Subject: Harvesting robot for our greenhouse trials

Hello,

Our research group studies how two hands can pick cherry tomatoes as whole trusses. We need a self-propelled harvesting robot with a human-like upper body and two arms. We expect to build about 20 a year for our own experiments and those of partner greenhouses, and we will open, repair and modify them ourselves.

It works one crop row at a time from a 900 mm aisle and may be up to 1.8 m long. Ripe trusses hang 0.8 to 1.3 m above the floor and up to 250 mm beyond the side of the vehicle. Stalks are up to 5 mm thick. A cut truss must not fall; it has to be laid in a crate. Each arm should carry 2 kg, tool included. We change tools often, so each wrist needs the ISO 9409-1-31.5-4-M5 flange.

The robot carries two of our stacking crates, 430 x 240 x 90 mm, each with up to 8 kg of fruit. Their bases have a 24 mm hole near each corner, on a 390 x 200 mm rectangle.

The houses are warm and humid, with misting and wet concrete, and some paths slope by 5%. We need four hours of work on one charge. Ready to run but without fruit, the robot should weigh no more than 160 kg, so that our lifting platforms can take it.

People work nearby. The robot must stop for anyone in its path or on the side where its arms work. A stop must cut the power to all drives even if one switching element fails. The computer should stay on, so that we don't lose the data of a run.

This is a premium machine and performance comes before price, but at these numbers we can't pay for tooling that only large series would repay.

Kind regards

# The design

**What the row asks of the arms**

Two hands must meet at a truss between 0.8 and 1.3 m high and 250 mm outside the vehicle. One hand steadies the truss; the other cuts the stalk, keeps hold of it and lays the truss in a crate. Reach is worth most at shoulder height, so the shoulders should travel with the fruit. The arms' worst load is 2 kg held straight out.

**A well between the crates**

The crates need a deck, and the obvious layout stands the body on it. With the deck at 523 mm, the shoulders could then sink only to about 1,180 mm, far above the lowest trusses. So the cart has a raised deck at each end and a dropped floor between them, at 160 mm. The body stands there, faces the long side, and turns at the waist to reach a crate at either end.

**Folding instead of telescoping**

With the body at its lowest, there are 307 mm between the column's base plate and the waist plate. A two-stage telescope with 300 mm of travel and 100 mm of overlap is 400 mm long when shut, so it doesn't fit. More stages would, but they add wet slides and can't lean the torso.

Two 250 mm links fold instead. With the knee bent by 150°, foot and hip are 129 mm apart; straight, they are 500 mm apart. The shoulders therefore travel 371 mm, from 814 to 1,185 mm.

The shears' grip lies 590 mm from the shoulder. At 1.3 m it must reach 115 mm up and 168 mm inward, which leaves √(590² − 115² − 168²) = 554 mm forward. The shoulder stands 254 mm inside the wheel hubs, so about 300 mm remains outside. The shoulder roll stops at 10° inward and the elbow makes up the rest, at a cost of a few millimetres.

**Wheels, steering and tipping**

Four fixed wheels would need no steering, but they scrub. With 158 kg aboard and friction of 0.7, each wheel resists a turn on the spot with about 270 N at a lever of 465 mm. Every wheel would then have to push 270 × 465 / 337 = 373 N, or 62 N·m at a radius of 165 mm, which is more than its tyre can grip. Instead, two rear hub motors of 25 N·m drive and the front wheels steer, moved by one drive through a pitman arm and two tie rods. A 5% slope asks 158 × 9.81 × 0.05 × 0.165 / 2 = 6.4 N·m of each motor.

No counterweight is needed. The upper body with arms, tools and load weighs about 18 kg and, leaned right out, reaches at most 1.1 m past the wheel line, while about 106 kg of cart sits 0.34 m inside it.

The frame is welded from square steel tube, with two rails of 40 x 2.5 mm. If all 158 kg stood at mid-span on the two rails, the bending stress would be 41 MPa.

**One joint, five sizes**

Gearmotors beside the joints would be cheaper, but their cables would hang outside, among leaves. All 19 drives for column, arms and steering are hollow modules: frameless motor, strain wave gear, brake, two encoders and a ring-shaped servo drive round a cable tube. Gears, motors, brakes and drives are bought; we turn the housings and shafts.

| Joint | Needs, N·m | Rated, N·m |
|---|---|---|
| Column foot | about 215 | 280 |
| Knee | about 146 | 140 |
| Shoulder | about 17 | 20 |
| Elbow | 7.3 to 7.8 | 7.7 |
| Wrist | about 4.6 | 5 |

These are estimates at full reach. For foot and knee that means the whole body stretched out level: 24 kg with their centre 0.62 m from the knee give 146 N·m, which is over its rated torque but under its peak of 229 N·m. With the torso upright, the knee needs about 90 N·m. At the elbow, 1.7 kg in the gripper at 355 mm already takes 5.9 N·m, before the weight of gripper and forearm. The next size would cover it, but it is 62 mm across instead of 52 and loads the shoulder further. The slim arm leaves nothing in hand, and 7.8 N·m is already over its rating, so it can't stay.

At foot, knee and hip, a 65 x 85 mm ball bearing in the far plate shares the side load with the gear's own bearing.

**Cables through a waist that turns ±170°**

Straight through the joint, the torso's cables would twist by 170° on perhaps 150 mm, which is 1,130° a metre. Torsion cables bear 180 to 360°. So a fixed standpipe carries them up through the hollow joint to a spool, and from there they wind outward three times in a tray on the torso. At a mean radius of 50 mm the loop is 942 mm long, and it bends instead of twisting. Its tightest radius is 31 mm.

The arms have no room for such loops. Their thin buses of loose cores do twist.

**Shears that hold, fingers that steady**

Plain shears would drop the truss. Here a rubber pad on a sprung lever leads the fixed blade's edge and meets a pad on the moving blade, so the stalk is held before it is cut. The spring gives 19.5 N, which is 19.5 × 53 / 59.5 = 17.4 N at the pad. With friction of 0.5 on both faces that holds about 1.8 kg.

A 250 N cylinder on an 18 mm lever gives at least 4.5 N·m, or 103 N at the middle of the pads. The blades are hardened 420 stainless steel. The left hand has two fingers with flat pads, moved by the same kind of cylinder.

**Making twenty a year**

No mould pays at this volume. Hoods and boxes are 1.5 mm steel, laser-cut, folded, welded and powder coated, so their shapes are flat facets. Body and arm covers are sintered nylon, which gives round shapes with their screw bosses in one piece. Column links are cut and milled from 6061 aluminium; arm links are 7075, because they are slim and carry the load.

**Stopping, and staying awake**

A 48 V, 30 Ah battery feeds the drives through two contactors in series, so either one alone cuts them. A resistor then drains the rail and the brakes close. The 24 V converter branches off ahead of the contactors and keeps computer and scanners on. Laser scanners watch the nose, the tail and both long sides, and there are three stop buttons. A scanner on the working side alone would miss anyone on the far side, though the waist can swing the arms out over it. The four scanners and the row of buttons take five inputs of the safety relay. Both side scanners hang under the floor. The column's base takes the screws of one; it doesn't reach the other, whose screws end in a 6 mm aluminium bar on the tread plate.

Against mist, the drives' boards are varnished, the joints have lip seals, and the electrics shelf has folded walls higher than the tyres.

**Assembly and service**

Modules are built on benches of their own. The frame gets its electrics first, then hoods and wheels. The column is assembled on a bench and bolted down with eight M8. Torso, head and arms follow. Two hatches in the far side reach the power board's fuses and the panel wiring. To lift the torso off, its shells are removed, its cables unplugged, their ties at outlet and spool cut, the spool taken off and the waist's screws undone.

**Check against the brief**

- Aisle of 900 mm: met, 804 mm over the hubs and about 880 mm with the front wheels at full lock.
- Length of 1.8 m: met, 1,631 mm over the tail's stop button.
- Mass of 160 kg: 142 kg by estimate; to be weighed.
- Trusses at 0.8 to 1.3 m, 250 mm out: met, about 300 mm at both ends of the lift.
- 2 kg an arm: the shoulder is within its rating by estimate. The wrist's 4.6 of 5 N·m is too close to rest on an estimate: not shown until hand and tools are weighed, and above 5 N·m it needs the 52 mm module. The elbow is at its limit, by the upper estimate just over it, and so is the upper arm's twist when the elbow is bent: not met yet.
- Stalks of 5 mm, held after the cut and laid in a crate: to be tested on real stalks.
- Tool flange: met on both wrists.
- Crates with 8 kg: met. Conical pins of 22 mm enter the corner holes, and each corner carries about 20 N of fruit.
- Four hours: 1,440 Wh / 304 W = 4.7 h; the mean power is to be tested.
- 5% slope: met, 6.4 of 25 N·m.
- Stop despite one failed switch, computer on: met by the circuit.
- People in the path or on the working side: watched by four scanners, the far side included; their fields have to be worked out from the stopping distance, then tested.
- Humidity and mist: to be tested.
- Tooling: met, no piece needs a mould. Price: not costed.

Still to be done, and not yet in the model that follows; 1 holds up the release of the whole robot, 2 that of the arms:

1. After a stop the column stays braked, with no electric release, so nobody pinned by the body could be freed: not met. The column's brakes need a release that works without drive power, and the body must be propped before it is used. To be worked out are the current's way to the brakes past their drives, the place of the switch, and the prop.
2. Give the elbow and the upper arm's twist the 62 mm module, with wider links and covers but brakes that slip no later than the present ones. Work out the loads of shoulder and knee again.

Weak spots that stay open:

- The knee can hold the body stretched out level only for moments, since that asks slightly more than its rated torque. The computer must bar that pose, or the knee needs the 124 mm module.
- After a stop an arm can be pushed aside only against its slipping brakes. The shoulder's slip at 37 N·m, which is 63 N at the shears' grip and more nearer the body. Whether a trapped person can manage that must be worked out; if not, the arms need a brake release too.
- The arm cables' life under twist is unproven. Even when laid at mid-range, they turn by up to 170° either way in tubes about 50 mm long, far more a metre than torsion cables bear. Either the loose cores are proven for that, or the joints' range must shrink.
- The neck servos' 2 N·m looks optimistic for their size. The neck needs about 0.3 N·m, but the supplier's sheet must confirm it, as it must the gears' lengths and ratings.

design.py (build123d, millimetres) builds the pieces and their assembly, and ends with product, the parts list, where each made piece names the folder of its shop programs. Its other words: bodies: what moves as one, the first standing still; joins: how the copies of a body hold; joints: a tree, each at 0 in the pose drawn; stops: copies that meet at the end of a range; loops: pins that close a linkage; couples: gears, screws, belts and cables; followers: pushed along until they touch; rolls: how it runs on the floor; springs: their two ends; cables: drawn only; order: each copy with the way it comes from, and how far; show: about six seconds of the product at work; along: threaded on before the wire is fixed; carries: the load of its use; yearly: how many are made in a year; spec: the ratings, loads, sizes and flows of such a product; drives: what moves each axis; tools: tool points with their payload. Part 1 of 6:

FILE: design.py
"""Greenhouse tomato harvesting robot: a two-armed humanoid on a folding column, in the well of a four-wheel cart."""

import math
from bisect import bisect
from collections import defaultdict, namedtuple
from contextlib import contextmanager
from functools import cache
from itertools import accumulate

from build123d import *


# ---------------------------------------------------------------- sizes
# The cart's front, which steers, is at -x; the robot looks toward -y, so its right arm is at -x.

# Wheels and steering
TYRE_D, TYRE_W, TREAD_GROOVES, TREAD_SLANT = 330, 84, 24, 38
RIM_D, BEAD_D, SPOKES, LUG_PCD = 184, 165, 16, 80
HUB_FACE = 16  # from the tyre's middle to the face that the rim is bolted on
AXLE_X, AXLE_Z, TRACK_Y = 465, TYRE_D / 2, 337
KINGPIN_Y, KNUCKLE_FACE, KNUCKLE_LOW, KNUCKLE_HIGH = 277, 34, -42, 44
STEER_ARM, ACKERMANN, PITMAN_ARM, PITMAN_SPREAD, LINK_T = 75, 17, 64, 14, 8
CLEVIS_T, CLEVIS_REACH, DROPOUT_Y, DROPOUT_T = 6, 58, 271, 10

# Frame of square steel tube
TUBE, POST, TUBE_WALL = 40, 25, 2.5
RAIL_X, RAIL_Y, RAIL_TOP = 700, 160, 156
AXLE_SPREAD, CROSS_SCREW_Y, OUTRIGGER_Y, SHELF_TOP, CABLE_WAY_Y = 55, 120, 370, 260, (100, 62)
BOX_SCREW_X, BELLY_SCREW_X = (330, 582), (310, 660)

# Bodywork; the sizes are those of the sheet's inner face
SHEET, PAN_T, TREAD_T = 1.5, 2, 2
DECK, DECK_Y, SIDE_Y, SHOULDER_Z, SKIRT_Z = 521.5, 296, 338.5, 469, 337
FLOOR = RAIL_TOP + PAN_T
NOSE_X, NOSE_CORNER_X = -802, -753
FRONT_WALL_X, FRONT_STEP_X, REAR_WALL_X, REAR_STEP_X, STEP_LOW, STEP_HIGH = -304, -242, 284, 196, 228, 314
PILLAR_X, TAIL_X, BULGE_Y, BULGE_Z = 274, 798, 170, 502
LID_X, LID_Y, EAVE_X, EAVE_Y, EAVE_Z, LIP = 765, 301, (270, 806), 376, 461, 10
SILL_X, SILL_Y, SILL_Z = 265, 376, 112
TREAD_X, TREAD_Y, FLOOR_SCREW_Y, DRAIN, DRAIN_D = (-216, 190), 356, 344, (90, 287), 22
PAN_SLIT = (-228, (330, 364), 3)  # beside the tread plate's front corners: x, the ys of its ends, and its width
BOX_X, BOX_LEAN, BOX_INNER_X, BOX_Z, ARCH_R = 713, 34, 308, 68, 105
POD_Y, POD_Z = 63, 131
CRATE_X, CRATE, CRATE_WALL_H, CRATE_LIFT, PUNNET = 454, (240, 430, 90), 68, 12, (205, 128, 52)
LOCATOR_X, LOCATOR_Y = 100, 195
STOP_BUTTON, RESET_BUTTON, ISOLATOR, CHARGE_SOCKET = (-710, 410), (-650, 410), (440, 410), (500, 410)  # x and z on the far side
TAIL_STOP = (-270, 400)  # y and z of the stop button on the tail, at the corner of the working side
HATCH, HATCH_X, HATCH_Z = (170, 76), (-455, 645), 398  # service openings in the far side
BATTERY, BATTERY_X, TRAY_X, TRAY_T = (290, 200, 190), 545, 275, 2
SHELF_X, SHELF_Y, SHELF_T, SHELF_WALL, SHELF_SCREW_Y = (-695, -325), 142, 3, 95, 128

# Column. A link is drawn with x along it, y toward the front and z along the cart
COLUMN_X, FOOT_Y, FOOT_Z = 14, -128, 272
SHIN, THIGH, SHIN_LEAN, THIGH_LEAN = 250, 250, 37, 47
FORK_GAP, DRIVE_T, IDLE_T, CHEEK_T, LINK_R, FOOT_R = 38, 10, 12, 12, 50, 70
BASE_X, BASE_Y, BASE_T, BASE_BOLT_X, BASE_BOLT_Y = 178, (-202, 192), 12, 145, (-130, -32, 66, 164)
ARCH_TOP, ARCH_FRONT, ARCH_BACK, ARCH_W, PLINTH_W, PLINTH_H = 113, 184, 125, 42, 22, 14
COWL, COWL_GAP = [(-100, 193), (55, 193), (137, 157), (137, 68)], 3  # the gap: under its front
COWL_SCREWS = [(53, 121), (2, 149), (-49, 178)]
PELVIS_H, PELVIS_T, PELVIS_PLAN, APRON_W = 78, 14, (106, 104, 16), 66
SUPPORT_BEARING = (65, 85, 10)  # 6813

# The waist's cable loop; heights are from the waist's output face
PIPE_D, PIPE_BORE, PIPE_ROOT_D, PIPE_TOP, PIPE_MOUTH, PIPE_FOOT, PIPE_KEY = 14, 11.5, 19, 50, -88, (-97, -93), (3, 4)
PIPE_SCREW_X, PIPE_SCREW_Y, PIPE_SEAT_D, PIPE_SEAT_DEPTH = -31, 20, 9.5, 2
LOOP_DRUM_D, LOOP_ROOM_D, LOOP_FLOOR, LOOP_LID, LOOP_WALL, LOOP_GAP, LOOP_TURNS, LOOP_SCREW_SINK = 56, 144, 17, 33, 2, 1.5, 3, (6.5, 3.5)
BAND_W, BAND_T, BAND_X, BAND_BEND = 13.5, 5.5, -2.3, 20  # the torso's three cables side by side, the middle of their lanes in the column, and their fixed bends
TIE_W, TIE_T, TIE_HEAD, TIE_LUG_T, TIE_LUG_L, TIE_SEAT_L = 3.6, 1, 4, 3, 6, 14
PELVIS_TIE_Y, PELVIS_TIE_H, OUTLET_TIE_X, OUTLET_ANGLE = 31, 54, 42, 30  # the second: over the hip's axis
PRINT_PLAY = 0.3  # in the seats of its sintered pieces

# Torso and head. Rows: height, left, right, front, back, fullness, widest line
TORSO_Y, SHOULDER_H, SHOULDER_X, BASE_PLATE_T, SIDE_T, NECK_PLATE_H = -20, 268, 168, 10, 8, 305
SHELL_WALL, BELT_H, ARMHOLE_D = 2.5, -32, 102
YAW_H, BACK_STOP, STOP_SEAT_T = 12, (0, 104, 232), 4  # the waist's output face, and the stop button between the shoulder blades
TORSO_ROWS = [(-76, -84, 84, -58, 96, 2.8, 16), (-32, -90, 90, -62, 98, 2.8, 16), (14, -97, 97, -72, 100, 3, 14), (75, -104, 104, -91, 102, 3, 12), (145, -109, 109, -103, 103, 3, 10),
              (215, -112, 112, -105, 103, 3, 8), (270, -112, 112, -99, 95, 3, 8), (303, -105, 105, -86, 78, 2.8, 8), (321, -87, 87, -66, 60, 2.6, 8), (330, -52, 52, -46, 44, 2.3, 8)]
SCREEN, SCREEN_H, SCREEN_Y = (96, 56), 180, -105
NECK_RISE, NECK_T, SERVO, SERVO_AXIS, HORN = 64, 4, (28, 46, 34), 11, 2
TILT_Y, TILT_H = -33, 25  # the head nods about a line near its middle, so that the chin clears the chest
HEAD_ROWS = [(-56, -22, 22, -87, -52, 2.2, -68), (-44, -46, 46, -96, -10, 2.2, -44), (-18, -65, 65, -103, 46, 2.3, -18), (15, -77, 77, -107, 72, 2.4, -8), (55, -80, 80, -109, 84, 2.5, -4),
             (98, -80, 80, -107, 84, 2.5, -4), (128, -71, 71, -93, 72, 2.4, -6), (151, -50, 50, -68, 46, 2.2, -8), (163, -21, 21, -32, 15, 2, -8), (165, -6, 6, -15, -1, 2, -8)]
JAW = [(-66, -58), (0, 6), (110, 34)]
HEAD_SPLIT, VISOR_H, VISOR_BACK, EAR_H, EAR_D, NOSE_H, MOUTH_H, FRAME_Y = 22, (51, 98), -52, 80, 50, 24, -21, -58

# Arms
SHOULDER_NECK, UPPER_ARM, FOREARM, ELBOW_POSE = 44, 255, 116, 3
UPPER_DROP, FORE_DROP, HAND_DROP = 102, 86, 79  # from a pitch axis to the next output face
COVER_WALL, BALL_R, UPPER_R, ELBOW_R, WRIST_R, CUP_END, ELBOW_GAP = 2, 42, 37, 36.5, 33, 53, 33
FLANGE_D, FLANGE_T, FLANGE_PCD, FLANGE_RECESS, RECESS_DEPTH, TOOL_DOWEL = 40, 8, 31.5, 20, 4, (5, 10)  # ISO 9409-1-31.5-4-M5
FLANGE_TURN, TOOL_PILOT, TOOL_PLUG_D = 22.5, 3, 9  # the first: the standard's holes stand so far round from the module's
SOCKET_D, SOCKET_T, PEG_D, PEG_R = 18, 1.4, 2, 6.75  # the tool's connector, and the peg that clocks each half of it
CONTACTS, PIN_REACH = (1, 8, 6.4), 0.3  # its spring pins: diameter, count, circle, and how far they stand out when they are pressed

# Tools
SPINE_Y, SPINE_T, ROD_Y, CYLINDER, ROD_REACH = 5, 5, -2, (20, 14, 44), 16
FINGER_X, FINGER_PIVOT, FINGER_L, PAD_T = 15, 76, 100, 3
SHEAR_TURN, SHEAR_TILT, SHEAR_DROP, SHEAR_PIVOT, SHEAR_LEVER, SHEAR_OPEN, BLADE_T, BLADE_L = 25, 35, 72, 52, 18, 14, 2.5, 62
FORK_REACH, FORK_SLOT, FORK_CHEEK, FORK_H, FORK_DEPTH, FORK_PIN = 18, 2.8, 3, 8, 9, (4, 6, 3, 3)  # the shears' rod; its pin: diameter, length, thread and that thread's length
BLADE_PAD = SPINE_Y - ROD_Y - 1.5 * BLADE_T  # lifts the blades off the spine, so that the moving one lies in line with the rod

# Joint modules, named for the size of their strain wave gear
# d: outside; race, gear, seat, length: from the output face to the back of its bearing, the gear's back, the mounting face and the end; spigot: the pilot behind that face;
# stator: outside, bore, length; bearing: number, bore, outside, width; tube: seats, bore, body; case, out: screw size, count, circle; dowel: diameter, length;
# flange: the output's face; stack: brake and drive; plate: least thickness of a link on its output; ratio; rated and peak torque in N m; watts; grams of gear, motor, brake and drive
# The arms' gears are of the flat series (cups 9.5, 11 and 12.5 long) and have its ratings; the column's have the long cups (34 and 42) of the high-torque series.
Module = namedtuple("Module", "size d race gear seat spigot length stator bearing tube case out dowel flange stack plate ratio rated peak watts grams")
J11 = Module(11, 44, 6.5, 16, 32, 0, 44, (32, 20, 9), (6800, 10, 19, 5), (7, 5.5, 7.5), (2.5, 4, 38.5), (2.5, 4, 26.5), (2, 6), 33, 30, 4, 100, 5, 8, 50, (110, 42, 18, 4))
J14 = Module(14, 52, 6, 17, 36, 0, 48, (38, 24, 12), (6801, 12, 21, 5), (8, 6.5, 9), (3, 4, 45), (3, 4, 29), (3, 8), 36, 36, 5, 100, 7.7, 19, 120, (180, 80, 28, 6))
J17 = Module(17, 62, 6.5, 19, 40, 0, 53, (50, 30, 14), (6802, 15, 24, 5), (10, 8, 11), (3, 4, 55.5), (4, 4, 36), (3, 8), 46, 46, 6, 100, 20, 37, 200, (290, 140, 55, 9))
J25 = Module(25, 92, 9, 43, 65, 6, 89, (70, 44, 18), (6805, 25, 37, 7), (18, 15, 19), (5, 6, 81), (6, 6, 54), (6, 14), 68, 57, 10, 160, 140, 229, 400, (1300, 350, 130, 13))
J32 = Module(32, 124, 14, 56, 87, 6, 113, (100, 62, 27), (6805, 25, 37, 7), (18, 15, 19), (6, 6, 112), (8, 8, 76), (6, 14), 96, 57, 12, 160, 280, 484, 750, (3000, 1000, 160, 13))
MODULES = (J11, J14, J17, J25, J32)
PILOT, PLUG_DEPTH, BOARD_T, DRIVE_BOARD_T, TUBE_BUSH_L = 1.5, 2.5, 1.6, 1.2, 1.5
# A drive has two keyed side-entry sockets of four ways, for 48 V and CAN in and out; the sizes are those with the plug in.
# rim: from the board's edge; mouth: from the board's middle line; cable: its height over the board
Socket = namedtuple("Socket", "width depth height rim mouth cable")
ARM_SOCKET = Socket(10, 7, 4.2, 0.5, 3.5, 3.3)  # blade contacts at 2 mm pitch, 6.5 A each, for cores to 0.5 mm2
COLUMN_SOCKET = Socket(16.5, 14, 5.6, 1.5, 5, 3)  # XT30 (2+2), 15 A
GEAR_SPIGOT, CASE_SPIGOT_D, COLLAR_L, WAVE_SPRING_H = 2.2, 60, 2, 0.5
COUNTER_PLATE, BRAKE_DISC_T, BRAKE_GAP, BRAKE_COIL = 0.8, 1.2, 0.1, 2.2  # the last: how far the coil reaches back round the encoder rings
# Each bearing is tight on one ring only, so that it keeps its own clearance.
SEAT_GRIP = 0.02  # a tight seat is so much under its outer ring: N7
SHAFT_GRIP = 0.01  # a ground shaft so much over its bore, and a dowel over its hole: k5, m6
SEAT_PLAY = 0.02  # and a sliding or bonded seat has so much play: H7, g6
TUBE_PLAY = 0.04  # the cable tube's turned seats are so much under the bores of plug and encoder ring: e7
FLAT_PLAY = 0.1  # a rotor shaft's milled flats are so much under size
DOWEL_PLAY = 0.05  # a dowel is tight in one piece only; its hole in the other is reamed so much over size

# Nylon bushes, which line the cables' ways through metal
Bush = namedtuple("Bush", "hole bore length")
BUSHES = {"Lead bush": Bush(3.5, 2.6, 6), "Large lead bush": Bush(6, 5, 6), "Shoulder bush": Bush(8.5, 7, 6), "Sheet bush": Bush(14, 12, 4), "Neck cable liner": Bush(14, 12, 8), "Plate bush": Bush(14, 12, 12),
          "Short trunk bush": Bush(24, 21, 5), "Trunk bush": Bush(24, 21, 16), "Floor cable liner": Bush(26, 24, 40), "Tray bush": Bush(36, 33, 4)}
RIVET_NUT = (7, 10, 4)  # M5, flush, for the tubes' thin walls: hole, length, and where its thread begins
CLINCH = {3: (4.2, 6.3, 1.5), 4: (5.4, 7.9, 2)}  # self-clinching nuts for sheet: hole, outside, height
FRAME_CLEAR = 6.6  # M5 holes that meet the welded frame
PANEL_HOLE = 22.5  # for 22 mm panel units, with room for the paint

# Boards that the maker builds: length, width, and the spacing of their screws
POWER_BOARD, HUB_BOARD, TOOL_BOARD, SPACER_H = (120, 90, 108, 78), (130, 60, 120, 50), (60, 26, 52, 0), 8
POWER_PLUGS = {"steering": (-40, 35), "foot": (-20, 35), "column": (0, 35), "torso": (20, 35), "wheels": (40, 35), "battery": (32, -33), "logic in": (8, -35), "converter": (-36, -35), "computer": (-53, -8), "CAN branches": (-44, -12),
               "chopper": (54, 3)}
FEED_PITCH = 16  # between the two M5 terminals of the battery's feed
HUB_PLUGS = {"power": (-58, -11), "data": (-40, 24), "camera": (-18, 24), "display": (-6, 24), "neck": (8, 24), "right tool": (26, 24), "left tool": (42, 24),
             "right arm": (-29, -24), "left arm": (-11, -24), "right shoulder": (22, -24), "left shoulder": (42, -24)}
TOOL_PLUGS = {"camera": (-16, 7), "lead": (0, 7), "cylinder": (16, 7)}  # their mouths look over the board's upper edge

PITCH = {2: 0.4, 2.5: 0.45, 3: 0.5, 4: 0.7, 5: 0.8, 6: 1, 8: 1.25, 10: 1.5, 12: 1.75, 14: 2, 16: 2}
CLEAR = {2: 2.4, 2.5: 2.9, 3: 3.4, 4: 4.5, 5: 5.5, 6: 6.6, 8: 9}
HEAD_D = {2: 3.8, 2.5: 4.5, 3: 5.5, 4: 7, 5: 8.5, 6: 10, 8: 13, 12: 18}
X, Y, Z = Vector(1, 0, 0), Vector(0, 1, 0), Vector(0, 0, 1)
SIDES = (-1, 1)


# ---------------------------------------------------------------- sketches and features that many pieces share
def polar(radius, angle):
    return radius * math.cos(math.radians(angle)), radius * math.sin(math.radians(angle))


def bolt_circle(pattern, z=0, between=False):
    """The points of (screw size, count, circle), half a step off the x axis, or between those."""
    _, count, circle = pattern
    return [(*polar(circle / 2, 360 / count * (k + (0 if between else 0.5))), z) for k in range(count)]


def grid(xs, ys, zs):
    return [(x, y, z) for x in xs for y in ys for z in zs]


def both(value):
    return -value, value


def front_plane(y):
    """A sketch plane with x to the right and z up, which is extruded toward -y."""
    return Plane.XZ.offset(-y)


def outline(points, plane=Plane.XY, radius=0):
    """A polygon; a point's third number, or else radius, rounds that corner."""
    with BuildSketch() as sketch:
        with BuildLine():
            Polyline(*[p[:2] for p in points], close=True)
        make_face()
        for p in points:
            if r := (p[2] if len(p) > 2 else radius):
                fillet(sketch.vertices().sort_by_distance((*p[:2], 0))[0], r)
    face = sketch.face()
    return plane * (face if face.normal_at().Z > 0 else -face)


def panel(xs, ys, plane=Plane.XY, radius=0):
    return outline([(xs[0], ys[0]), (xs[1], ys[0]), (xs[1], ys[1]), (xs[0], ys[1])], plane, radius)


def lozenge(a, ra, b, rb, plane=Plane.XY):
    """Two circles and the tangents between them."""
    way, open_by = math.degrees(math.atan2(b[1] - a[1], b[0] - a[0])), math.degrees(math.acos((ra - rb) / math.dist(a, b)))
    on = lambda centre, r, turn: Vector(*centre) + Vector(*polar(r, way + turn))
    with BuildSketch(plane) as sketch:
        with BuildLine():
            ThreePointArc(on(a, ra, open_by), on(a, ra, 180), on(a, ra, -open_by))
            Line(on(a, ra, -open_by), on(b, rb, -open_by))
            ThreePointArc(on(b, rb, -open_by), on(b, rb, 0), on(b, rb, open_by))
            Line(on(b, rb, open_by), on(a, ra, open_by))
        make_face()
    return sketch.sketch


def turn(rows, mode=Mode.ADD):
    """Revolves rows of (diameter, z), or (diameter, z, corner radius), about z."""
    revolve(outline([(r[0] / 2, *r[1:]) for r in rows], Plane.XZ), Axis.Z, mode=mode)


def ring(outside, bore, z0, z1, mode=Mode.ADD):
    turn([(bore, z0), (outside, z0), (outside, z1), (bore, z1)], mode)


def block(xs, ys, zs, radius=0, mode=Mode.ADD):
    extrude(panel(xs, ys, Plane.XY.offset(min(zs)), radius), abs(zs[1] - zs[0]), mode=mode)


def posts(points, way, d, length, mode=Mode.ADD):
    add([Solid.make_cylinder(d / 2, length, Plane(origin=p, z_dir=way)) for p in points], mode=mode)


def holes(points, way, d, depth):
    posts(points, way, d, depth, Mode.SUBTRACT)


def tapped(points, way, m, depth):
    """Blind threads; the core hole runs three pitches further."""
    holes(points, way, m, depth)
    holes(points, way, round(m - PITCH[m], 2), depth + 3 * PITCH[m])


def reamed(points, way, d, depth):
    """Blind dowel holes; the drill runs a little further."""
    holes(points, way, d, depth)
    holes(points, way, d - 0.2, depth + 1)


def sunk(points, way, m, depth, sink):
    """Clearance holes with a counterbore for the screw's head."""
    holes(points, way, CLEAR[m], depth)
    holes(points, way, HEAD_D[m] + (0.5 if m < 5 else 1), sink)


def lead_in(point, way, d, size=0.5):
    """Chamfers the mouth of a bore."""
    add(Solid.make_cone(d / 2 + size, d / 2, size, Plane(origin=point, z_dir=way)), mode=Mode.SUBTRACT)


def folded(facets, t, out):
    """Sheet metal, t thick, from the polygons of one of its faces; the metal lies toward out from the first.
    Each further facet is bent off the earlier one with which it shares an edge, at an inner radius of t."""
    rims, faces, folds = [], [], []
    edges = lambda rim: list(zip(rim, rim[1:] + rim[:1]))
    normal = lambda rim: sum((a.cross(b) for a, b in edges(rim)), Vector()).normalized()
    for facet in facets:
        rim = [Vector(p) for p in facet]
        if rims:
            parent, a, b = next((k, a, b) for k, old in enumerate(rims) for a, b in edges(old) if {(a, b), (b, a)} & set(edges(rim)))
            folds.append((parent, len(rims), a, b))
        rims.append(rim[::-1] if ((a, b) in edges(rim) if rims else normal(rim).dot(out) < 0) else rim)
        faces.append(Face(Wire.make_polygon(rims[-1])))
    bends = []
    for parent, child, a, b in folds:
        along, n, m = (b - a).normalized(), normal(rims[parent]), normal(rims[child])
        angle, convex = n.get_angle(m), along.cross(m).dot(n) < 0
        back = (t if convex else 2 * t) * math.tan(math.radians(angle / 2))
        starts = {parent: a + n.cross(along) * back, child: a + along.cross(m) * back}
        for k, start in starts.items():
            lo, hi = a - along * 2 * t, b + along * 2 * t
            faces[k] = faces[k].cut(Face(Wire.make_polygon([lo - (start - a), hi - (start - a), hi + (start - a), lo + (start - a)]))).face()
        bends.append((starts, along, n, m, angle, convex))
    solids = [Solid.extrude(face, normal(rim) * t) for face, rim in zip(faces, rims)]
    for starts, along, n, m, angle, convex in bends:
        spans = [[(Vector(v) - s).dot(along) for v in faces[k].vertices() if (Vector(v) - s).cross(along).length < 1e-4] for k, s in starts.items()]
        lo, hi = (next(iter(starts.values())) + along * s for s in (max(map(min, spans)), min(map(max, spans))))
        solids.append(Solid.revolve(Face(Wire.make_polygon([lo, hi, hi + n * t, lo + n * t])), angle, Axis(lo + n * (-t if convex else 2 * t), n.cross(m))))
    return solids[0].fuse(*solids[1:], tol=1e-4)


def strip(profile, ys):
    """The facets of a profile of (x, z) points that is drawn out from one y to another."""
    return [[(a[0], ys[0], a[1]), (a[0], ys[1], a[1]), (b[0], ys[1], b[1]), (b[0], ys[0], b[1])] for a, b in zip(profile, profile[1:])]


def loft_section(z, x0, x1, y0, y1, n, mid):
    """The outline at height z: x0 to x1 wide along the line y = mid, y0 to y1 deep. n: 2 an ellipse, 3 full."""
    x, half, edges = (x0 + x1) / 2, (x1 - x0) / 2, []
    for deep in (y1 - mid, y0 - mid):
        turns = [k * math.pi / 400 for k in range(401)]
        fine = [Vector(x + half * math.copysign(abs(math.cos(t)) ** (2 / n), math.cos(t)), mid + deep * (abs(math.sin(t)) ** (2 / n) if 0 < k < 400 else 0), z) for k, t in enumerate(turns)]
        run = [0, *accumulate((b - a).length for a, b in zip(fine, fine[1:]))]
        spots = [(bisect(run, s := run[-1] * k / 12) - 1, s) for k in range(1, 12)]
        points = [fine[0], *(fine[i] + (fine[i + 1] - fine[i]) * ((s - run[i]) / (run[i + 1] - run[i])) for i, s in spots), fine[-1]]
        ways = [Vector(0, way * deep, 0).normalized() * (run[-1] / 12) for way in (1, -1)]
        edges.append(Edge.make_spline(points, ways, parameters=list(range(13)), scale=False))
    return Wire(edges)


def even(rows, count=24):
    """Rows at even steps, on curves that pass through the given ones and never overshoot them."""
    steps = [math.hypot(b[0] - a[0], max(abs(v - u) for u, v in zip(a[1:5], b[1:5]))) for a, b in zip(rows, rows[1:])]
    rates = [[(v - u) / h for u, v in zip(a, b)] for a, b, h in zip(rows, rows[1:], steps)]
    slopes = [rates[0], *([2 * p * q / (p + q) if p * q > 0 else 0 for p, q in zip(a, b)] for a, b in zip(rates, rates[1:])), rates[-1]]
    out = []
    for i in range(count):
        s, k = i * sum(steps) / (count - 1), 0
        while k < len(steps) - 1 and s > steps[k]:
            s, k = s - steps[k], k + 1
        t, h = s / steps[k], steps[k]
        out.append([(1 + 2 * t) * (1 - t) ** 2 * a + t * (1 - t) ** 2 * h * p + t * t * (3 - 2 * t) * b + t * t * (t - 1) * h * q for a, b, p, q in zip(rows[k], rows[k + 1], slopes[k], slopes[k + 1])])
    return out


@cache
def skin(rows, wall=0):
    """A smooth solid through the rows; with wall, the one that lies so far inside it."""
    rows, inner = even(rows), []
    for k, r in enumerate(rows):
        a, b = rows[max(k - 1, 0)], rows[min(k + 1, len(rows) - 1)]
        lean = math.atan2((a[2] - b[2] + b[3] - a[3] + a[4] - b[4]) / 3, b[0] - a[0])
        inner.append((r[0] - wall * math.sin(lean), *(r[i] + wall * math.cos(lean) * (1 if i % 2 else -1) for i in range(1, 5)), *r[5:]))
    return Solid.make_loft([loft_section(*r) for r in inner])


def room(xs, ys, zs):
    return Solid.make_box(xs[1] - xs[0], ys[1] - ys[0], zs[1] - zs[0], Plane((xs[0], ys[0], zs[0])))


# ---------------------------------------------------------------- standard parts
@cache
def make_screw(kind, m, length):
    """ISO 4762 cap, ISO 7380 button and ISO 7045 pan heads, and pan-head screws for plastics."""
    d, h = {"ISO4762": (HEAD_D.get(m), m), "ISO7380": (1.9 * m, 0.55 * m), "ISO7045": (2 * m, 0.84 * m), "TAPPING": (1.9 * m, 0.83 * m)}[kind]
    crown = [(d, 0.9 * h), (0.92 * d, h)] if kind == "ISO4762" else [(d, 0.2 * h), (0.8 * d, 0.7 * h), (0.45 * d, h)]
    tip = [(0.2 * m, -length), (m, 0.8 * m - length)] if kind == "TAPPING" else [(0.76 * m, -length), (m, 0.12 * m - length)]
    with BuildPart() as p:
        turn([(0, -length), *tip, (m, 0), (d, 0), *crown, (0, h)])
        extrude(outline([polar(m * (0.46 if kind == "ISO4762" else 0.36), 60 * k) for k in range(6)], Plane.XY.offset(0.45 * h)), h, mode=Mode.SUBTRACT)
    return p.part


@cache
def make_set_screw(m, length):
    with BuildPart() as p:
        turn([(0, -length), (0.7 * m, -length), (m, 0.15 * m - length), (m, 0), (0, 0)])
        extrude(outline([polar(0.29 * m, 60 * k) for k in range(6)]), -0.6 * m, mode=Mode.SUBTRACT)
    return p.part


@cache
def make_shoulder_screw(d, length, m, thread):
    """Precision shoulder screw with a short thread; the origin is the shoulder that bears on the work."""
    with BuildPart() as p:
        turn([(0, -thread), (m, -thread), (m, 0), (d, 0), (d, length), (1.6 * d, length), (1.6 * d, length + 0.7 * d), (0, length + 0.7 * d)])
        extrude(outline([polar(0.29 * d, 60 * k) for k in range(6)], Plane.XY.offset(length + 0.3 * d)), d, mode=Mode.SUBTRACT)
    return p.part


@cache
def make_nut(m, flats, height, crown=0):
    with BuildPart() as p:
        extrude(outline([polar(flats / math.sqrt(3), 60 * k) for k in range(6)]), height)
        if crown:  # holds the nylon insert
            turn([(0, height), (0.94 * flats, height), (0.8 * flats, height + crown), (0, height + crown)])
        holes([(0, 0, 0)], Z, m, height + crown)
    return p.part


@cache
def make_ring(outside, bore, height):
    """Washers, spacers, bushes and, with no bore, pins."""
    with BuildPart() as p:
        ring(outside, bore, 0, height)
    return p.part


def make_dowel(d, length):
    """ISO 2338, m6."""
    return make_ring(d + SHAFT_GRIP, 0, length)


@cache
def make_bush(size):
    """Its collar and barbs are left off"""
    with BuildPart() as p:
        ring(size.hole + 0.08, size.bore, 0, size.length)
    return p.part


@cache
def make_rivet_nut():
    """The bulge that setting raises behind the wall is left off"""
    hole, length, plain = RIVET_NUT
    with BuildPart() as p:
        turn([(5.6, 0), (hole, 0), (hole, -length), (5, -length), (5, -plain), (5.6, -plain)])
    return p.part


@cache
def make_clinch_nut(m):
    hole, outside, height = CLINCH[m]
    with BuildPart() as p:
        turn([(m, -0.9), (hole, -0.9), (hole, 0), (outside, 0), (outside, height), (m, height)])
    return p.part


@cache
def make_race(bore, outside, width, outer, groove=0):
    """groove: the depth of the raceway, where that alone holds the inner ring."""
    parting = bore + 0.32 * (outside - bore)
    raceway = lambda d: [(d, 0.7 * width), (d - 2 * groove, width / 2), (d, 0.3 * width)] if groove else []
    with BuildPart() as p:
        if outer:
            land, balls = outside - 0.32 * (outside - bore), parting + 0.1
            turn([(balls, 0.3), (land, 0.3), (land, 0), (outside, 0), (outside, width), (land, width), (land, width - 0.3), (balls, width - 0.3), *raceway(balls)])
        else:
            turn([(bore, width), (bore, 0), (parting, 0), *raceway(parting)[::-1], (parting, width)])
    return p.part


@cache
def make_spacer():
    """M3 pillar, male below and female above."""
    with BuildPart() as p:
        extrude(outline([polar(3, 60 * k) for k in range(6)]), SPACER_H)
        posts([(0, 0, 0)], -Z, 3, 5)
        holes([(0, 0, SPACER_H)], -Z, 3, 6)
    return p.part


# ---------------------------------------------------------------- joint module
# Drawn about z, the output face on z = 0 and the module below it.
def back_depth(j):
    """The housing's back, which carries the brake."""
    return j.seat + j.spigot


def link_bore(j):
    """The bore in the link that holds a module: a fit on its spigot, or else room for its brake."""
    return CASE_SPIGOT_D if j.spigot else j.stack + 0.4


def case_dowels(j, z=0):
    """A housing with a spigot is clocked by one dowel; the others are located by two."""
    return [(*polar(j.case[2] / 2, angle), z) for angle in ((15,) if j.spigot else (0, 180))]


def out_dowel(j, z=0):
    return bolt_circle(j.out, z, between=True)[1:2]


def slip_d(j):
    """The hole that a dowel slips into: in the link, for the housing's dowels, and in the output, for the link's."""
    return j.dowel[0] + DOWEL_PLAY


def flats(d):
    """Across the two flats by which a shaft of that diameter drives."""
    return round(0.92 * d, 1)


def flatted_bore(d, play, z0, z1):
    with BuildSketch(Plane.XY.offset(z0)) as sketch:
        Circle((d + play) / 2)
        Rectangle(2 * d, flats(d) + play, mode=Mode.INTERSECT)
    extrude(sketch.sketch, z1 - z0, mode=Mode.SUBTRACT)


def wall_depth(j):
    """The inner face of the housing's back wall."""
    return j.gear + j.stator[2] + 1


def brake_depth(j):
    return j.length - 7


def drive_screws(j):
    """Screw size, count and circle of the screws through drive and brake."""
    return (2, 2, j.stack - 5) if j.size < 25 else (3, 2, j.stack - 7)


def rim_screws(j):
    """Screw size, count and circle of the screws through the gear's rim; the smallest gear's are thinner, and lie further out, clear of its raceway."""
    return (2, 4, 39.5) if j.size < 14 else j.case


def raceway(j, d, way):
    """The vee of the crossed roller bearing in a ring's face of diameter d, as rows that run along way."""
    depth, middle = 1 if j.size < 17 else 1.4, -(j.race + 2.5) / 2
    return [(d, middle - way * depth), (d - 2 * depth, middle), (d, middle + way * depth)]


def shaft_bore(j):
    return j.tube[2] + 0.5


def lead_way(j, z):
    """Where the motor's leads pass the back wall and the brake."""
    return drive_screws(j)[2] / 2, 0, z


def lead_bush(j):
    return "Lead bush" if j.size < 25 else "Large lead bush"


def shaft_d(j):
    return j.bearing[1] + SHAFT_GRIP


def cup_d(j):
    """A gear's size is its pitch diameter in tenths of an inch."""
    return round(2.54 * j.size, 1)


def front_depth():
    """The face of the front bearing."""
    return PLUG_DEPTH + WAVE_SPRING_H


@cache
def make_housing(j):
    _, bore, outside, width = j.bearing
    wall, back, m, pilot = wall_depth(j), back_depth(j), j.case[0], CASE_SPIGOT_D - SEAT_PLAY
    spigot = [(pilot, -j.seat), (pilot, 0.5 - back), (pilot - 1, -back)] if j.spigot else []
    with BuildPart() as p:
        turn([(j.stator[0] + 1.04, -j.gear), (j.d - 1, -j.gear), (j.d, -j.gear - 0.5), (j.d, 0.5 - j.seat), (j.d - 1, -j.seat), *spigot, (outside - 2.5, -back), (outside - 2.5, -wall - width),
              (outside + SEAT_PLAY, -wall - width), (outside + SEAT_PLAY, -wall - 0.3), (outside + 0.6, -wall), (j.stator[0] + 0.04, -wall), (j.stator[0] + 0.04, -j.gear - 0.5)])
        tapped(bolt_circle(rim_screws(j), -j.gear, between=True), -Z, rim_screws(j)[0], 3 * rim_screws(j)[0])
        tapped(bolt_circle(j.case, -j.seat), Z, m, 3 * m)
        reamed(case_dowels(j, -j.seat), Z, j.dowel[0], j.dowel[1] / 2)
        holes(bolt_circle(drive_screws(j), -back), Z, drive_screws(j)[0], back - wall)
        holes([lead_way(j, -back)], Z, BUSHES[lead_bush(j)].hole, back - wall)
    return p.part


@cache
def make_rotor_shaft(j):
    """Wave generator and magnet rotor stop on either side of its collar; flats drive the wave generator and the brake's disc."""
    seat, body, width = shaft_d(j), j.bearing[1] + 2, j.bearing[3]
    front, back, end, bore = -front_depth(), -wall_depth(j), -brake_depth(j) - 1.5, shaft_bore(j)
    with BuildPart() as p:
        turn([(bore, front), (seat - 0.6, front), (seat, front - 0.3), (seat, front - width), (body, front - width), (body, -j.gear), (body + 2, -j.gear), (body + 2, -j.gear - COLLAR_L), (body, -j.gear - COLLAR_L),
              (body, back), (seat, back), (seat, end + 0.3), (seat - 0.6, end), (bore, end)])
        for side in SIDES:
            for d, zs in ((body, (-j.gear, front)), (j.bearing[1], (end, -back_depth(j)))):
                block(both(d), sorted((side * (flats(d) - FLAT_PLAY) / 2, side * d)), zs, mode=Mode.SUBTRACT)
    return p.part


@cache
def make_centre_plug(j):
    """Is bonded against a step in the output, carries the cable tube, and stands out as the pilot for the next link, which covers its shoulder."""
    pilot, d, bore = j.bearing[2] + 0.02, j.bearing[2] + 1 - SEAT_PLAY, j.tube[0]
    with BuildPart() as p:
        turn([(bore, PILOT), (pilot - 0.6, PILOT), (pilot, PILOT - 0.3), (pilot, -0.1), (d, -0.1), (d, 0.3 - PLUG_DEPTH), (d - 0.6, -PLUG_DEPTH), (bore, -PLUG_DEPTH)])
    return p.part


def make_wave_spring(j):
    """Preloads both bearings through the front one's sliding outer ring. It is 1.5 high when free, and is drawn flat"""
    return make_ring(j.bearing[2] - 0.2, j.bearing[2] - 2.8, WAVE_SPRING_H)


def make_tube_bush(j):
    """Carries the cable tube's back end in the drive, so that the encoder ring runs true under its read head. Pressing closes its bore by 0.04, which leaves the tube 0.06 of play."""
    return make_ring(j.tube[0] + 2.04, j.tube[0] + 0.06, TUBE_BUSH_L)


def ring_seat(j):
    """The cable tube's back shoulder, on which the output's encoder ring stops."""
    return brake_depth(j) + 1.8


@cache
def make_cable_tube(j):
    """Its front shoulder stops on the centre plug; its back seat carries the encoder ring and runs in the bush."""
    (_, bore, body), seat, end = j.tube, j.tube[0] - TUBE_PLAY, -board_back(j)
    with BuildPart() as p:
        turn([(bore, PILOT), (seat - 0.6, PILOT), (seat, PILOT - 0.3), (seat, -PLUG_DEPTH), (body, -PLUG_DEPTH), (body, -ring_seat(j)), (seat, -ring_seat(j)), (seat, end + 0.3), (seat - 0.6, end), (bore, end)])
    return p.part


@cache
def make_bearing_outer(j):
    """The crossed roller bearing's outer ring, with the seat of the lip seal; the seats of its screws' heads are open to the outside."""
    (m, count, circle), back, vee = rim_screws(j), j.race, j.flange + 0.2
    head = HEAD_D[m] + (0.3 if m < 5 else 1)
    with BuildPart() as p:
        turn([(j.flange + 1, -1), (j.d, -1), (j.d, -back), (vee, -back), *raceway(j, vee, 1), (vee, -2.5), (j.flange + 1, -2.5)])
        holes(bolt_circle(rim_screws(j), -1, between=True), -Z, CLEAR[m], back)
        with BuildSketch(Plane.XY.offset(-1)), PolarLocations((circle + head) / 2, count):
            SlotCenterToCenter(head, head)
        extrude(amount=-m - 0.5, mode=Mode.SUBTRACT)
    return p.part


@cache
def make_bearing_inner(j):
    """The crossed roller bearing's inner ring, which is the output flange; its hub reaches into the cup."""
    _, _, outside, width = j.bearing
    shoulder = front_depth() + width + 0.2
    hub = [(outside + 3, -j.race), (outside + 3, -shoulder - 0.8)] if shoulder > j.race else []
    with BuildPart() as p:
        turn([(outside + 1, 0), (j.flange - 1, 0), (j.flange - 1, -2.4), (j.flange, -2.4), *raceway(j, j.flange, -1), (j.flange, -j.race), *hub,
              (outside - 2.5, -max(j.race, shoulder + 0.8)), (outside - 2.5, -shoulder), (outside + SEAT_PLAY, -shoulder), (outside + SEAT_PLAY, -PLUG_DEPTH), (outside + 1, -PLUG_DEPTH)])
        holes(bolt_circle(j.out), -Z, j.out[0], j.race - 0.4)
        holes(out_dowel(j), -Z, slip_d(j), j.dowel[1] / 2 + 0.5)
    return p.part


@cache
def make_lip_seal(j):
    with BuildPart() as p:
        ring(j.flange + 1, j.flange - 1, -2.2, -1)
    return p.part


@cache
def make_circular_spline(j):
    """Its spigot reaches past the housing's chamfer, round the end windings, and centres it."""
    spigot = j.stator[0] + SEAT_PLAY
    with BuildPart() as p:
        turn([(j.flange + 0.5, -j.race), (j.d, -j.race), (j.d, -j.gear), (spigot, -j.gear), (spigot, -j.gear - GEAR_SPIGOT), (spigot - 2.6, -j.gear - GEAR_SPIGOT), (spigot - 2.6, -j.gear - 0.6),
              (cup_d(j) + 0.2, -j.gear - 0.4), (cup_d(j) + 0.2, -j.race - 2), (j.flange + 0.5, -j.race - 2)])
        holes(bolt_circle(rim_screws(j), between=True), -Z, CLEAR[rim_screws(j)[0]], j.gear)
    return p.part


@cache
def make_flexspline(j):
    top, bore = -j.race, j.bearing[2] + 3
    with BuildPart() as p:
        turn([(bore, top), (cup_d(j), top), (cup_d(j), -j.gear), (cup_d(j) - 1.2, -j.gear), (cup_d(j) - 1.2, top - 1), (bore, top - 1)])
    return p.part


@cache
def make_wave_generator(j):
    with BuildPart() as p:
        with BuildSketch(Plane.XY.offset(-j.gear)):
            Ellipse(cup_d(j) / 2 - 0.7, cup_d(j) / 2 - 1.2)
        extrude(amount=round(0.14 * cup_d(j)))
        flatted_bore(j.bearing[1] + 2, 0.04, -j.gear, 0)
    return p.part


@cache
def make_stator(j):
    """Laminated core between its two rings of end windings."""
    outside, bore, length = j.stator
    top, bottom, end = -j.gear - 1, -wall_depth(j), 0.18 * length
    with BuildPart() as p:
        turn([(bore + 1, top), (outside - 3, top), (outside - 3, top - end), (outside, top - end), (outside, bottom), (outside - 1.5, bottom), (outside - 1.5, bottom + 0.6),
              (bore + 1, bottom + 0.6), (bore + 1, bottom + end), (bore, bottom + end), (bore, top - end), (bore + 1, top - end)])
        if lead_way(j, 0)[0] < bore / 2:  # the terminal tab reaches in to the leads' way
            block((lead_way(j, 0)[0] - 3, bore / 2 + 2), both(4), (bottom + 0.6, bottom + 2))
    return p.part


@cache
def make_magnet_rotor(j):
    with BuildPart() as p:
        ring(j.stator[1] - 0.8, j.bearing[1] + 2.04, 0.1 * j.stator[2] - wall_depth(j), -j.gear - COLLAR_L)
    return p.part


def brake_disc_d(j):
    return drive_screws(j)[2] - (5 if j.size < 25 else 7)


@cache
def make_brake_magnet(j):
    """Steel counter plate, pressure plate, springs and coil. When the power is off, the springs pinch the disc between the two plates."""
    pocket, bore, recess, face = brake_disc_d(j) + 0.6, j.bearing[1] + 1, j.bearing[1] + 12, -back_depth(j)
    counter, end = face - COUNTER_PLATE, -brake_depth(j) - BRAKE_COIL
    pressure = counter - BRAKE_DISC_T - 2 * BRAKE_GAP
    with BuildPart() as p:
        turn([(bore, face), (j.stack, face), (j.stack, end), (recess, end), (recess, -brake_depth(j)), (bore, -brake_depth(j)), (bore, pressure), (pocket, pressure), (pocket, counter), (bore, counter)])
        holes(bolt_circle(drive_screws(j), face), -Z, CLEAR[drive_screws(j)[0]], j.length)
        holes([lead_way(j, face)], -Z, BUSHES[lead_bush(j)].bore + 0.2, j.length)
    return p.part


@cache
def make_brake_disc(j):
    """Lined on both faces. It floats on the shaft's flats, so the springs' force stays inside the brake."""
    top = -back_depth(j) - COUNTER_PLATE - BRAKE_GAP
    with BuildPart() as p:
        ring(brake_disc_d(j), 0, top - BRAKE_DISC_T, top)
        flatted_bore(j.bearing[1], 0.06, top - BRAKE_DISC_T, top)
    return p.part


@cache
def make_motor_encoder(j):
    with BuildPart() as p:
        ring(j.bearing[1] + 8, j.bearing[1] + 0.04, -brake_depth(j) - 1.5, -brake_depth(j) - 0.3)
    return p.part


@cache
def make_output_encoder(j):
    with BuildPart() as p:
        ring(j.tube[0] + 7, j.tube[0], -ring_seat(j) - 1, -ring_seat(j))
    return p.part


def board_back(j):
    return brake_depth(j) + 4.4


def socket_size(j):
    return ARM_SOCKET if j.size < 25 else COLUMN_SOCKET


def socket_at(j, side=-1):
    """The mouth of a socket that looks along y, at the height of its cable. Every drive has one at -x, and the column's drives a like one at +x."""
    size = socket_size(j)
    return side * (j.stack / 2 - size.rim - size.width / 2), size.mouth, -board_back(j) - size.cable


def outlet_at(j):
    """The mouth of an arm drive's second socket, which looks toward the cable tube."""
    return j.stack / 2 - ARM_SOCKET.rim - ARM_SOCKET.depth, 0, -board_back(j) - ARM_SOCKET.cable


@cache
def make_drive(j):
    """Ring-shaped servo drive on two pillars: read heads toward the encoder rings, bridge and two sockets on its back. Each socket is drawn with its plug in it"""
    m, back, size = drive_screws(j)[0], -board_back(j), socket_size(j)
    with BuildPart() as p:
        ring(j.stack, j.tube[0] + 2, back, back + DRIVE_BOARD_T)
        posts(bolt_circle(drive_screws(j), back), Z, m + 2.4, 4.4 - BRAKE_COIL)
        holes(bolt_circle(drive_screws(j), back), Z, CLEAR[m], 4.4)
        with Locations((0, 0, back - 0.5)), PolarLocations(j.stack / 2 - 4, 4, 48):
            Box(3.3, 3.3, 1)
        for side in SIDES:
            if side > 0 and size is ARM_SOCKET:
                block((outlet_at(j)[0], outlet_at(j)[0] + size.depth), both(size.width / 2), (back, back - size.height), 1.3)
            else:
                block([socket_at(j, side)[0] + x for x in both(size.width / 2)], (size.mouth - size.depth, size.mouth), (back, back - size.height), 1.3)
        block((j.tube[0] / 2 + 3.8, j.tube[0] / 2 + 5), (3, 5.5), (back + DRIVE_BOARD_T, back + DRIVE_BOARD_T + 1.2))
    return p.part


# ---------------------------------------------------------------- arms
# A strut stands on an output face (z along the arm) and holds the next, crosswise module by its back.
# A yoke hangs on a crosswise module's output (origin where the axes cross) and holds the next, lengthwise module.
def out_face(j):
    """From the arm's axis to the output face of a crosswise module."""
    return (j.length - j.plate) / 2


def eye_t(j):
    return max(j.plate, 5)


def pilot_d(j):
    return j.bearing[2] + 0.1


def across(points, y):
    """Points of a bolt circle, laid in the plane at y."""
    return [(a, y, b) for a, b, _ in points]


Strut = namedtuple("Strut", "on holds length half neck")
SHOULDER_STRUT = Strut(J17, J17, SHOULDER_NECK, 22.5, 18)
UPPER_STRUT = Strut(J14, J14, UPPER_ARM - UPPER_DROP, 20, 20)
FORE_STRUT = Strut(J11, J11, FOREARM - FORE_DROP, 22, 13)
# half, thick, bevel: the bar, whose back edges are bevelled to lie in the round cover; haunch: y and z from which it is thicker, under the module; foot: its thickness
Yoke = namedtuple("Yoke", "on holds drop half thick bevel haunch foot cover slot")
SHOULDER_YOKE = Yoke(J17, J14, UPPER_DROP, 21, 8, 7, (20, -32), 9, (-35, -46), (-39, -53))
ELBOW_YOKE = Yoke(J14, J11, FORE_DROP, 19, 7, 4.5, (17, -27), 8, (-44,), (-29, -41))
WRIST_YOKE = Yoke(J11, J11, HAND_DROP, 18, 6.5, 3, (17, -31), 7, (-38,), (-23, -34))
DISC_T, COVER_SCREW_X, UPPER_SCREW_X, CABLE_SLOT, YOKE_CLAMP = 6, 7.5, 5, 6.4, 5  # the last: metal under the heads of a yoke's sunk screws
STRUT_WAY, YOKE_CROWN, COVER_BORE = DISC_T + 5, 14, 5.4
CHANNEL_Y, CHANNEL_WALL, STRUT_LID_T = 4, 5.5, 2
STRUT_LID_SCREWS = grid(both(UPPER_STRUT.half - CHANNEL_WALL / 2), (20, 50, 80, 110), [0])

def eye_outline(radius, half, centre, end, plane, blend=4.2):
    """A ring's outside, blended into a bar that runs to end."""
    with BuildSketch(plane) as sketch:
        with Locations((0, centre)):
            Circle(radius)
        add(panel(both(half), sorted((centre, end))))
        fillet([v for v in sketch.vertices() if abs(abs(v.X) - half) < 0.01 and abs(v.Y - end) > 0.01], blend)
    return sketch.sketch


@cache
def make_strut(s):
    j, k = s.on, s.holds
    seat = out_face(k) - k.seat
    back = seat - eye_t(k)
    with BuildPart() as p:
        extrude(eye_outline(k.d / 2, s.neck, s.length, 0, front_plane(seat)), eye_t(k))
        if s is UPPER_STRUT:
            block(both(s.half), (back, -back), (0, DISC_T))
            block(both(s.half), (seat, CHANNEL_Y), (0, s.length - 24))
            for wall, end in ((CHANNEL_WALL, s.length), (2.7, DISC_T + 9)):  # thinner beside the screws of the foot
                extrude(panel(both(s.half - wall), (DISC_T, end), front_plane(CHANNEL_Y), 4.2), CHANNEL_Y - seat, mode=Mode.SUBTRACT)
            tapped(across(STRUT_LID_SCREWS, CHANNEL_Y), -Y, 2.5, 7)
        else:
            extrude(outline([(-s.half, -4), (-s.neck, seat + 2.5, 4), (-s.neck, back), (s.neck, back), (s.neck, seat + 2.5, 4), (s.half, -4), (s.half, 6), (s.neck, -back), (-s.neck, -back), (-s.half, 6)]), DISC_T)
        holes([(0, 0, 0)], Z, pilot_d(j), DISC_T)
        lead_in((0, 0, 0), Z, pilot_d(j))
        holes(bolt_circle(j.out), Z, CLEAR[j.out[0]], DISC_T)
        holes([(0, seat, s.length)], -Y, link_bore(k), eye_t(k))
        lead_in((0, seat, s.length), -Y, link_bore(k))
        holes([(x, y, z + s.length) for x, y, z in across(bolt_circle(k.case), seat)], -Y, CLEAR[k.case[0]], eye_t(k))
        holes([(x, y, z + s.length) for x, y, z in across(case_dowels(k), seat)], -Y, slip_d(k), eye_t(k))
        holes(out_dowel(j), Z, j.dowel[0], DISC_T)
        if s is UPPER_STRUT:
            extrude(lozenge((0, s.length - 56), CABLE_SLOT / 2 + 1, (0, s.length - 34), CABLE_SLOT / 2 + 1, front_plane(seat)), eye_t(k), mode=Mode.SUBTRACT)
            tapped(grid(both(UPPER_SCREW_X), [-back], [DISC_T / 2]), -Y, 2.5, 6.5)
        else:
            for side in SIDES:
                tapped([(side * s.half, 0, DISC_T / 2)], -side * X, 2.5, 7)
        if s is SHOULDER_STRUT:  # the cables' way
            holes([(0, seat, STRUT_WAY)], -Y, BUSHES["Shoulder bush"].hole, eye_t(k))
    return p.part


@cache
def make_strut_lid():
    (_, first, _), (_, last, _) = STRUT_LID_SCREWS[0], STRUT_LID_SCREWS[-1]
    with BuildPart() as p:
        block(both(UPPER_STRUT.half + 0.5), (first - 5, last + 5), (0, STRUT_LID_T), 3)
        holes(STRUT_LID_SCREWS, Z, CLEAR[2.5], STRUT_LID_T)
    return p.part


@cache
def make_yoke(y):
    j, k = y.on, y.holds
    face, back, seat = out_face(j), yoke_back(y), k.seat - y.drop
    with BuildPart() as p:
        extrude(outline([(-y.half, seat), (y.half, seat), (y.half, y.half, YOKE_CROWN), (-y.half, y.half, YOKE_CROWN)], front_plane(back)), y.thick)
        block(both(y.half), (y.haunch[0], back), (seat, y.haunch[1]))
        with BuildSketch(Plane.XY.offset(seat)) as foot:
            Circle(k.d / 2)
            add(panel(both(y.half), (0, back)))
            fillet([v for v in foot.vertices() if abs(abs(v.X) - y.half) < 0.01 and v.Y < face], 5.5)
        extrude(amount=y.foot)
        for side in SIDES:
            extrude(outline([(side * y.half, back - y.bevel), (side * y.half, back), (side * (y.half - y.bevel), back)], Plane.XY.offset(seat)), y.drop, mode=Mode.SUBTRACT)
        holes([(0, face, 0)], Y, pilot_d(j), y.thick)
        lead_in((0, face, 0), Y, pilot_d(j), 0.3)
        holes(across(bolt_circle(j.out), face), Y, CLEAR[j.out[0]], y.thick)
        holes(across(bolt_circle(j.out), back), -Y, HEAD_D[j.out[0]] + 0.5, y.thick - YOKE_CLAMP)
        holes(across(out_dowel(j), face), Y, j.dowel[0] + SEAT_PLAY * (y is SHOULDER_YOKE), y.thick)  # the shoulder's pin is bonded, the others are pressed
        tapped(grid(both(COVER_SCREW_X), [back], y.cover), -Y, 2.5, 5.5)
        block(both(CABLE_SLOT / 2), (face + j.plate, back), (y.slot[0], 0), mode=Mode.SUBTRACT)  # the cables lie in this groove, and dive through the slot in the haunch
        extrude(lozenge((0, y.slot[0]), CABLE_SLOT / 2, (0, y.slot[1]), CABLE_SLOT / 2, front_plane(back)), back - y.haunch[0], mode=Mode.SUBTRACT)
        holes([(0, 0, seat)], Z, link_bore(k), y.foot)
        lead_in((0, 0, seat), Z, link_bore(k))
        holes(bolt_circle(k.case, seat), Z, CLEAR[k.case[0]], y.foot)
        holes(case_dowels(k, seat), Z, slip_d(k), y.foot)
    return p.part


def strut_back(s):
    return s.holds.seat + eye_t(s.holds) - out_face(s.holds)


def yoke_back(y):
    return out_face(y.on) + y.thick


def cover_bosses(points, way, reach, outer, seat=1.5):
    """Bosses from a link's face out to a cover's outer body, each with a sunk hole for an M2.5 screw."""
    add([Solid.make_cylinder(4, reach, Plane(origin=p, z_dir=way)) & outer for p in points])
    holes(points, way, CLEAR[2.5], reach)
    holes([Vector(p) + way * seat for p in points], way, COVER_BORE, reach)


def tube_body(rows):
    """The solid of revolution under rows of (radius, z)."""
    return Solid.revolve(outline([(0, rows[0][1]), *rows, (0, rows[-1][1])], Plane.XZ), 360, Axis.Z).rotate(Axis.Z, 70)


def ball(radius):
    return Solid.make_sphere(radius, Plane((0, 0, 0), x_dir=(0.6, 0, -0.8), z_dir=Y))


BALL_SPLIT, NECK_R, TONGUE_HALF, TONGUE_END, CUP_RIM, COVER_GAP = 19, 32, 14, -40, -24.5, 0.4
RIM_LAND = 1  # a sintered cover's rim ends so thick, where it would run out to a feather edge


def round_scoop(part):
    fillet(part.edges().filter_by(GeomType.ELLIPSE).sort_by(SortBy.LENGTH)[-2], RIM_LAND / 2)


@cache
def make_shoulder_ball():
    """Drawn about the shoulder's centre, its neck toward -z; the two arms share it."""
    neck = lambda r: Solid.make_cylinder(r, SHOULDER_NECK - 1, Plane((0, 0, 0), x_dir=Y, z_dir=-Z))
    outer = ball(BALL_R).fuse(neck(NECK_R))
    with BuildPart() as p:
        add(outer)
        add([ball(BALL_R - COVER_WALL), neck(NECK_R - COVER_WALL)], mode=Mode.SUBTRACT)
        for side in SIDES:
            cover_bosses([(side * SHOULDER_STRUT.half, 0, DISC_T / 2 - SHOULDER_NECK)], side * X, 10, Solid.make_cylinder(NECK_R - 0.5, 30, Plane((0, 0, 1 - SHOULDER_NECK - 1))), 3.5)
            block((side * (SHOULDER_STRUT.half + 3.5), side * NECK_R), both(COVER_BORE / 2), (-SHOULDER_NECK, DISC_T / 2 - SHOULDER_NECK), mode=Mode.SUBTRACT)  # the heads' seats are open toward the torso
        add(room(both(60), (BALL_SPLIT, 60), both(60)), mode=Mode.SUBTRACT)
    return p.part


@cache
def make_shoulder_cap():
    """The back of the shoulder, which turns with the upper arm."""
    y, back = SHOULDER_YOKE, yoke_back(SHOULDER_YOKE)
    with BuildPart() as p:
        add(ball(BALL_R).cut(ball(BALL_R - COVER_WALL)) & room(both(60), (BALL_SPLIT + 1, 60), both(60)))
        holes([(0, 0, -12)], -Z, 2 * (UPPER_R - COVER_WALL), 40)
        collar = tube_body([(UPPER_R, TONGUE_END + COVER_GAP), (UPPER_R, -17)]).cut(tube_body([(UPPER_R - COVER_WALL - 0.2, TONGUE_END), (UPPER_R - COVER_WALL - 0.2, 0)]))
        add(collar & room(both(60), (BALL_SPLIT + 1, 60), (CUP_RIM + COVER_GAP, 0)))  # meets the cup's rim
        add(collar & room(both(TONGUE_HALF + 1 - COVER_GAP), (0, 60), both(60)))  # the tongue, which closes the notch in the cup
        cover_bosses(grid(both(COVER_SCREW_X), [back], y.cover[:1]), Y, 10, tube_body([(UPPER_R - 0.3, TONGUE_END), (UPPER_R - 0.3, 0)]))
    return p.part


def handed(part, side):
    """The right arm's piece, or its mirror image for the left."""
    return part if side < 0 else mirror(part, Plane.YZ)


@cache
def make_shoulder_cup(side):
    outer = tube_body([(UPPER_R, -CUP_END), (UPPER_R, -15)])
    with BuildPart() as p:
        turn([(2 * UPPER_R, -CUP_END), (2 * UPPER_R, CUP_RIM), (2 * (UPPER_R - RIM_LAND), CUP_RIM), (2 * (UPPER_R - COVER_WALL), CUP_RIM - 2), (2 * (UPPER_R - COVER_WALL), -CUP_END)])
        cover_bosses(grid(both(COVER_SCREW_X), [yoke_back(SHOULDER_YOKE)], SHOULDER_YOKE.cover[-1:]), Y, 10, outer)
        holes([(0, 0, 0)], Vector(*polar(1, 0), -0.2), 2 * NECK_R + 3, 60)  # the armpit
        block(both(TONGUE_HALF + 1), (BALL_SPLIT, 50), (TONGUE_END, 0), mode=Mode.SUBTRACT)
    return handed(p.part, side)


@cache
def make_upper_arm_cover(side):
    top, disc = UPPER_ARM - CUP_END - 1, UPPER_STRUT.length - DISC_T / 2
    rows = [(ELBOW_R, ELBOW_GAP), (UPPER_R, top)]
    outer = tube_body(rows)
    with BuildPart() as p:
        add(outer.cut(tube_body([(r - COVER_WALL, z) for r, z in rows])))
        cover_bosses(grid(both(UPPER_SCREW_X), [strut_back(UPPER_STRUT)], [disc]), Y, 20, outer, 3.5)
        extrude(outline([(0, 0), (60, 0), (60, 60 / math.tan(math.radians(21)))], front_plane(50)), 100, mode=Mode.SUBTRACT)
        round_scoop(p)
    return handed(p.part, side)


@cache
def make_forearm_cover(side):
    end, lip = WRIST_R + 2 - FOREARM, ELBOW_GAP - 2.5
    rows = [(WRIST_R, end), (ELBOW_R, -15), (ELBOW_R, lip)]
    outer = tube_body(rows)
    with BuildPart() as p:
        add(outer.cut(tube_body([(r - COVER_WALL, z) for r, z in rows])))
        cover_bosses(grid(both(COVER_SCREW_X), [yoke_back(ELBOW_YOKE)], ELBOW_YOKE.cover[-1:]), Y, 12, outer)
        with BuildSketch(front_plane(50)):
            add(outline([(0, 0), (50, -50 / math.tan(math.radians(27))), (50, 40), (0, 40)]))
            Ellipse(27, lip - 0.1, mode=Mode.SUBTRACT)
        extrude(amount=100, mode=Mode.SUBTRACT)
        round_scoop(p)
    return handed(p.part, side)


def wrist_body(r, top):
    with BuildPart() as p:
        turn([(0, -r), (2 * r, -r, r - 0.5), (2 * r, top), (0, top)])
        extrude(lozenge((0, 0), r - 7, (0, 22), r + 2, front_plane(50)), 100, mode=Mode.INTERSECT)
    return p.part


WRIST_SPLIT, WRIST_PANEL, SEAM = 18, (20, -21, 26, 15), (1, 0.7)  # the panel: half width, bottom, top, corner radius; its seam: width, depth


@cache
def make_wrist_cover():
    top = WRIST_R + 1
    outer = wrist_body(WRIST_R, top)
    with BuildPart() as p:
        add(outer.cut(wrist_body(WRIST_R - COVER_WALL, top)))
        for way in SIDES:
            cover_bosses([(way * FORE_STRUT.half, 0, FORE_STRUT.length - DISC_T / 2)], way * X, 12, outer, 3.5)
        add(room(both(60), (WRIST_SPLIT, 60), both(60)), mode=Mode.SUBTRACT)
        half, low, high, r = WRIST_PANEL
        edge = lambda less: outline([(less - half, low + less, r - less), (half - less, low + less, r - less), (half - less, high - less, 3 - less), (less - half, high - less, 3 - less)], front_plane(0))
        add(Solid.extrude(edge(0).cut(edge(SEAM[0])).face(), -Y * 40).cut(wrist_body(WRIST_R - SEAM[1], top)), mode=Mode.SUBTRACT)
    return p.part


@cache
def make_wrist_cheek():
    """The back of the wrist and the ring under it, which swing with the hand."""
    y, top = WRIST_YOKE, -WRIST_R - 1.5
    outer = tube_body([(WRIST_R, -50), (WRIST_R, 40)])
    with BuildPart() as p:
        ring(2 * WRIST_R, 2 * (WRIST_R - COVER_WALL), top - 8, WRIST_R - 1)
        with BuildSketch(Plane.YZ.offset(-50)):
            Circle(-top)
            add(panel((-60, 0), (-12, 60)))
            add(panel((WRIST_SPLIT + 1, 60), (-60, 60)), mode=Mode.SUBTRACT)
        extrude(amount=100, mode=Mode.SUBTRACT)
        extrude(outline([(-40, -37.5), (0, -9.5, 15), (40, -37.5), (40, 0), (-40, 0)], front_plane(0)), 50, mode=Mode.SUBTRACT)  # leaves a land on the lip under the ball
        extrude(lozenge((0, 0), WRIST_R - 2, (0, -60), WRIST_R + 8, front_plane(50)), 100, mode=Mode.INTERSECT)
        cover_bosses(grid(both(COVER_SCREW_X), [yoke_back(y)], y.cover[-1:]), Y, 12, outer)
    return p.part


SLEEVE_L, SLEEVE_D, SLEEVE_SCREW, SLEEVE_GROOVES = 29, 60, 22, (5, 10, 15)


@cache
def make_wrist_sleeve():
    """The ribbed sleeve round the last module; z = 0 is its lower end."""
    grooves = [row for z in SLEEVE_GROOVES for row in ((SLEEVE_D, z), (SLEEVE_D - 3, z), (SLEEVE_D - 3, z + 2), (SLEEVE_D, z + 2))]
    with BuildPart() as p:
        turn([(J11.d + 0.1, 0), (SLEEVE_D - 4, 0), (SLEEVE_D, 2), *grooves, (SLEEVE_D, SLEEVE_L), (J11.d + 1.1, SLEEVE_L), (J11.d + 0.1, SLEEVE_L - 0.5)])
        holes([(0, 0, SLEEVE_SCREW)], Y, 4, SLEEVE_D)
    return p.part
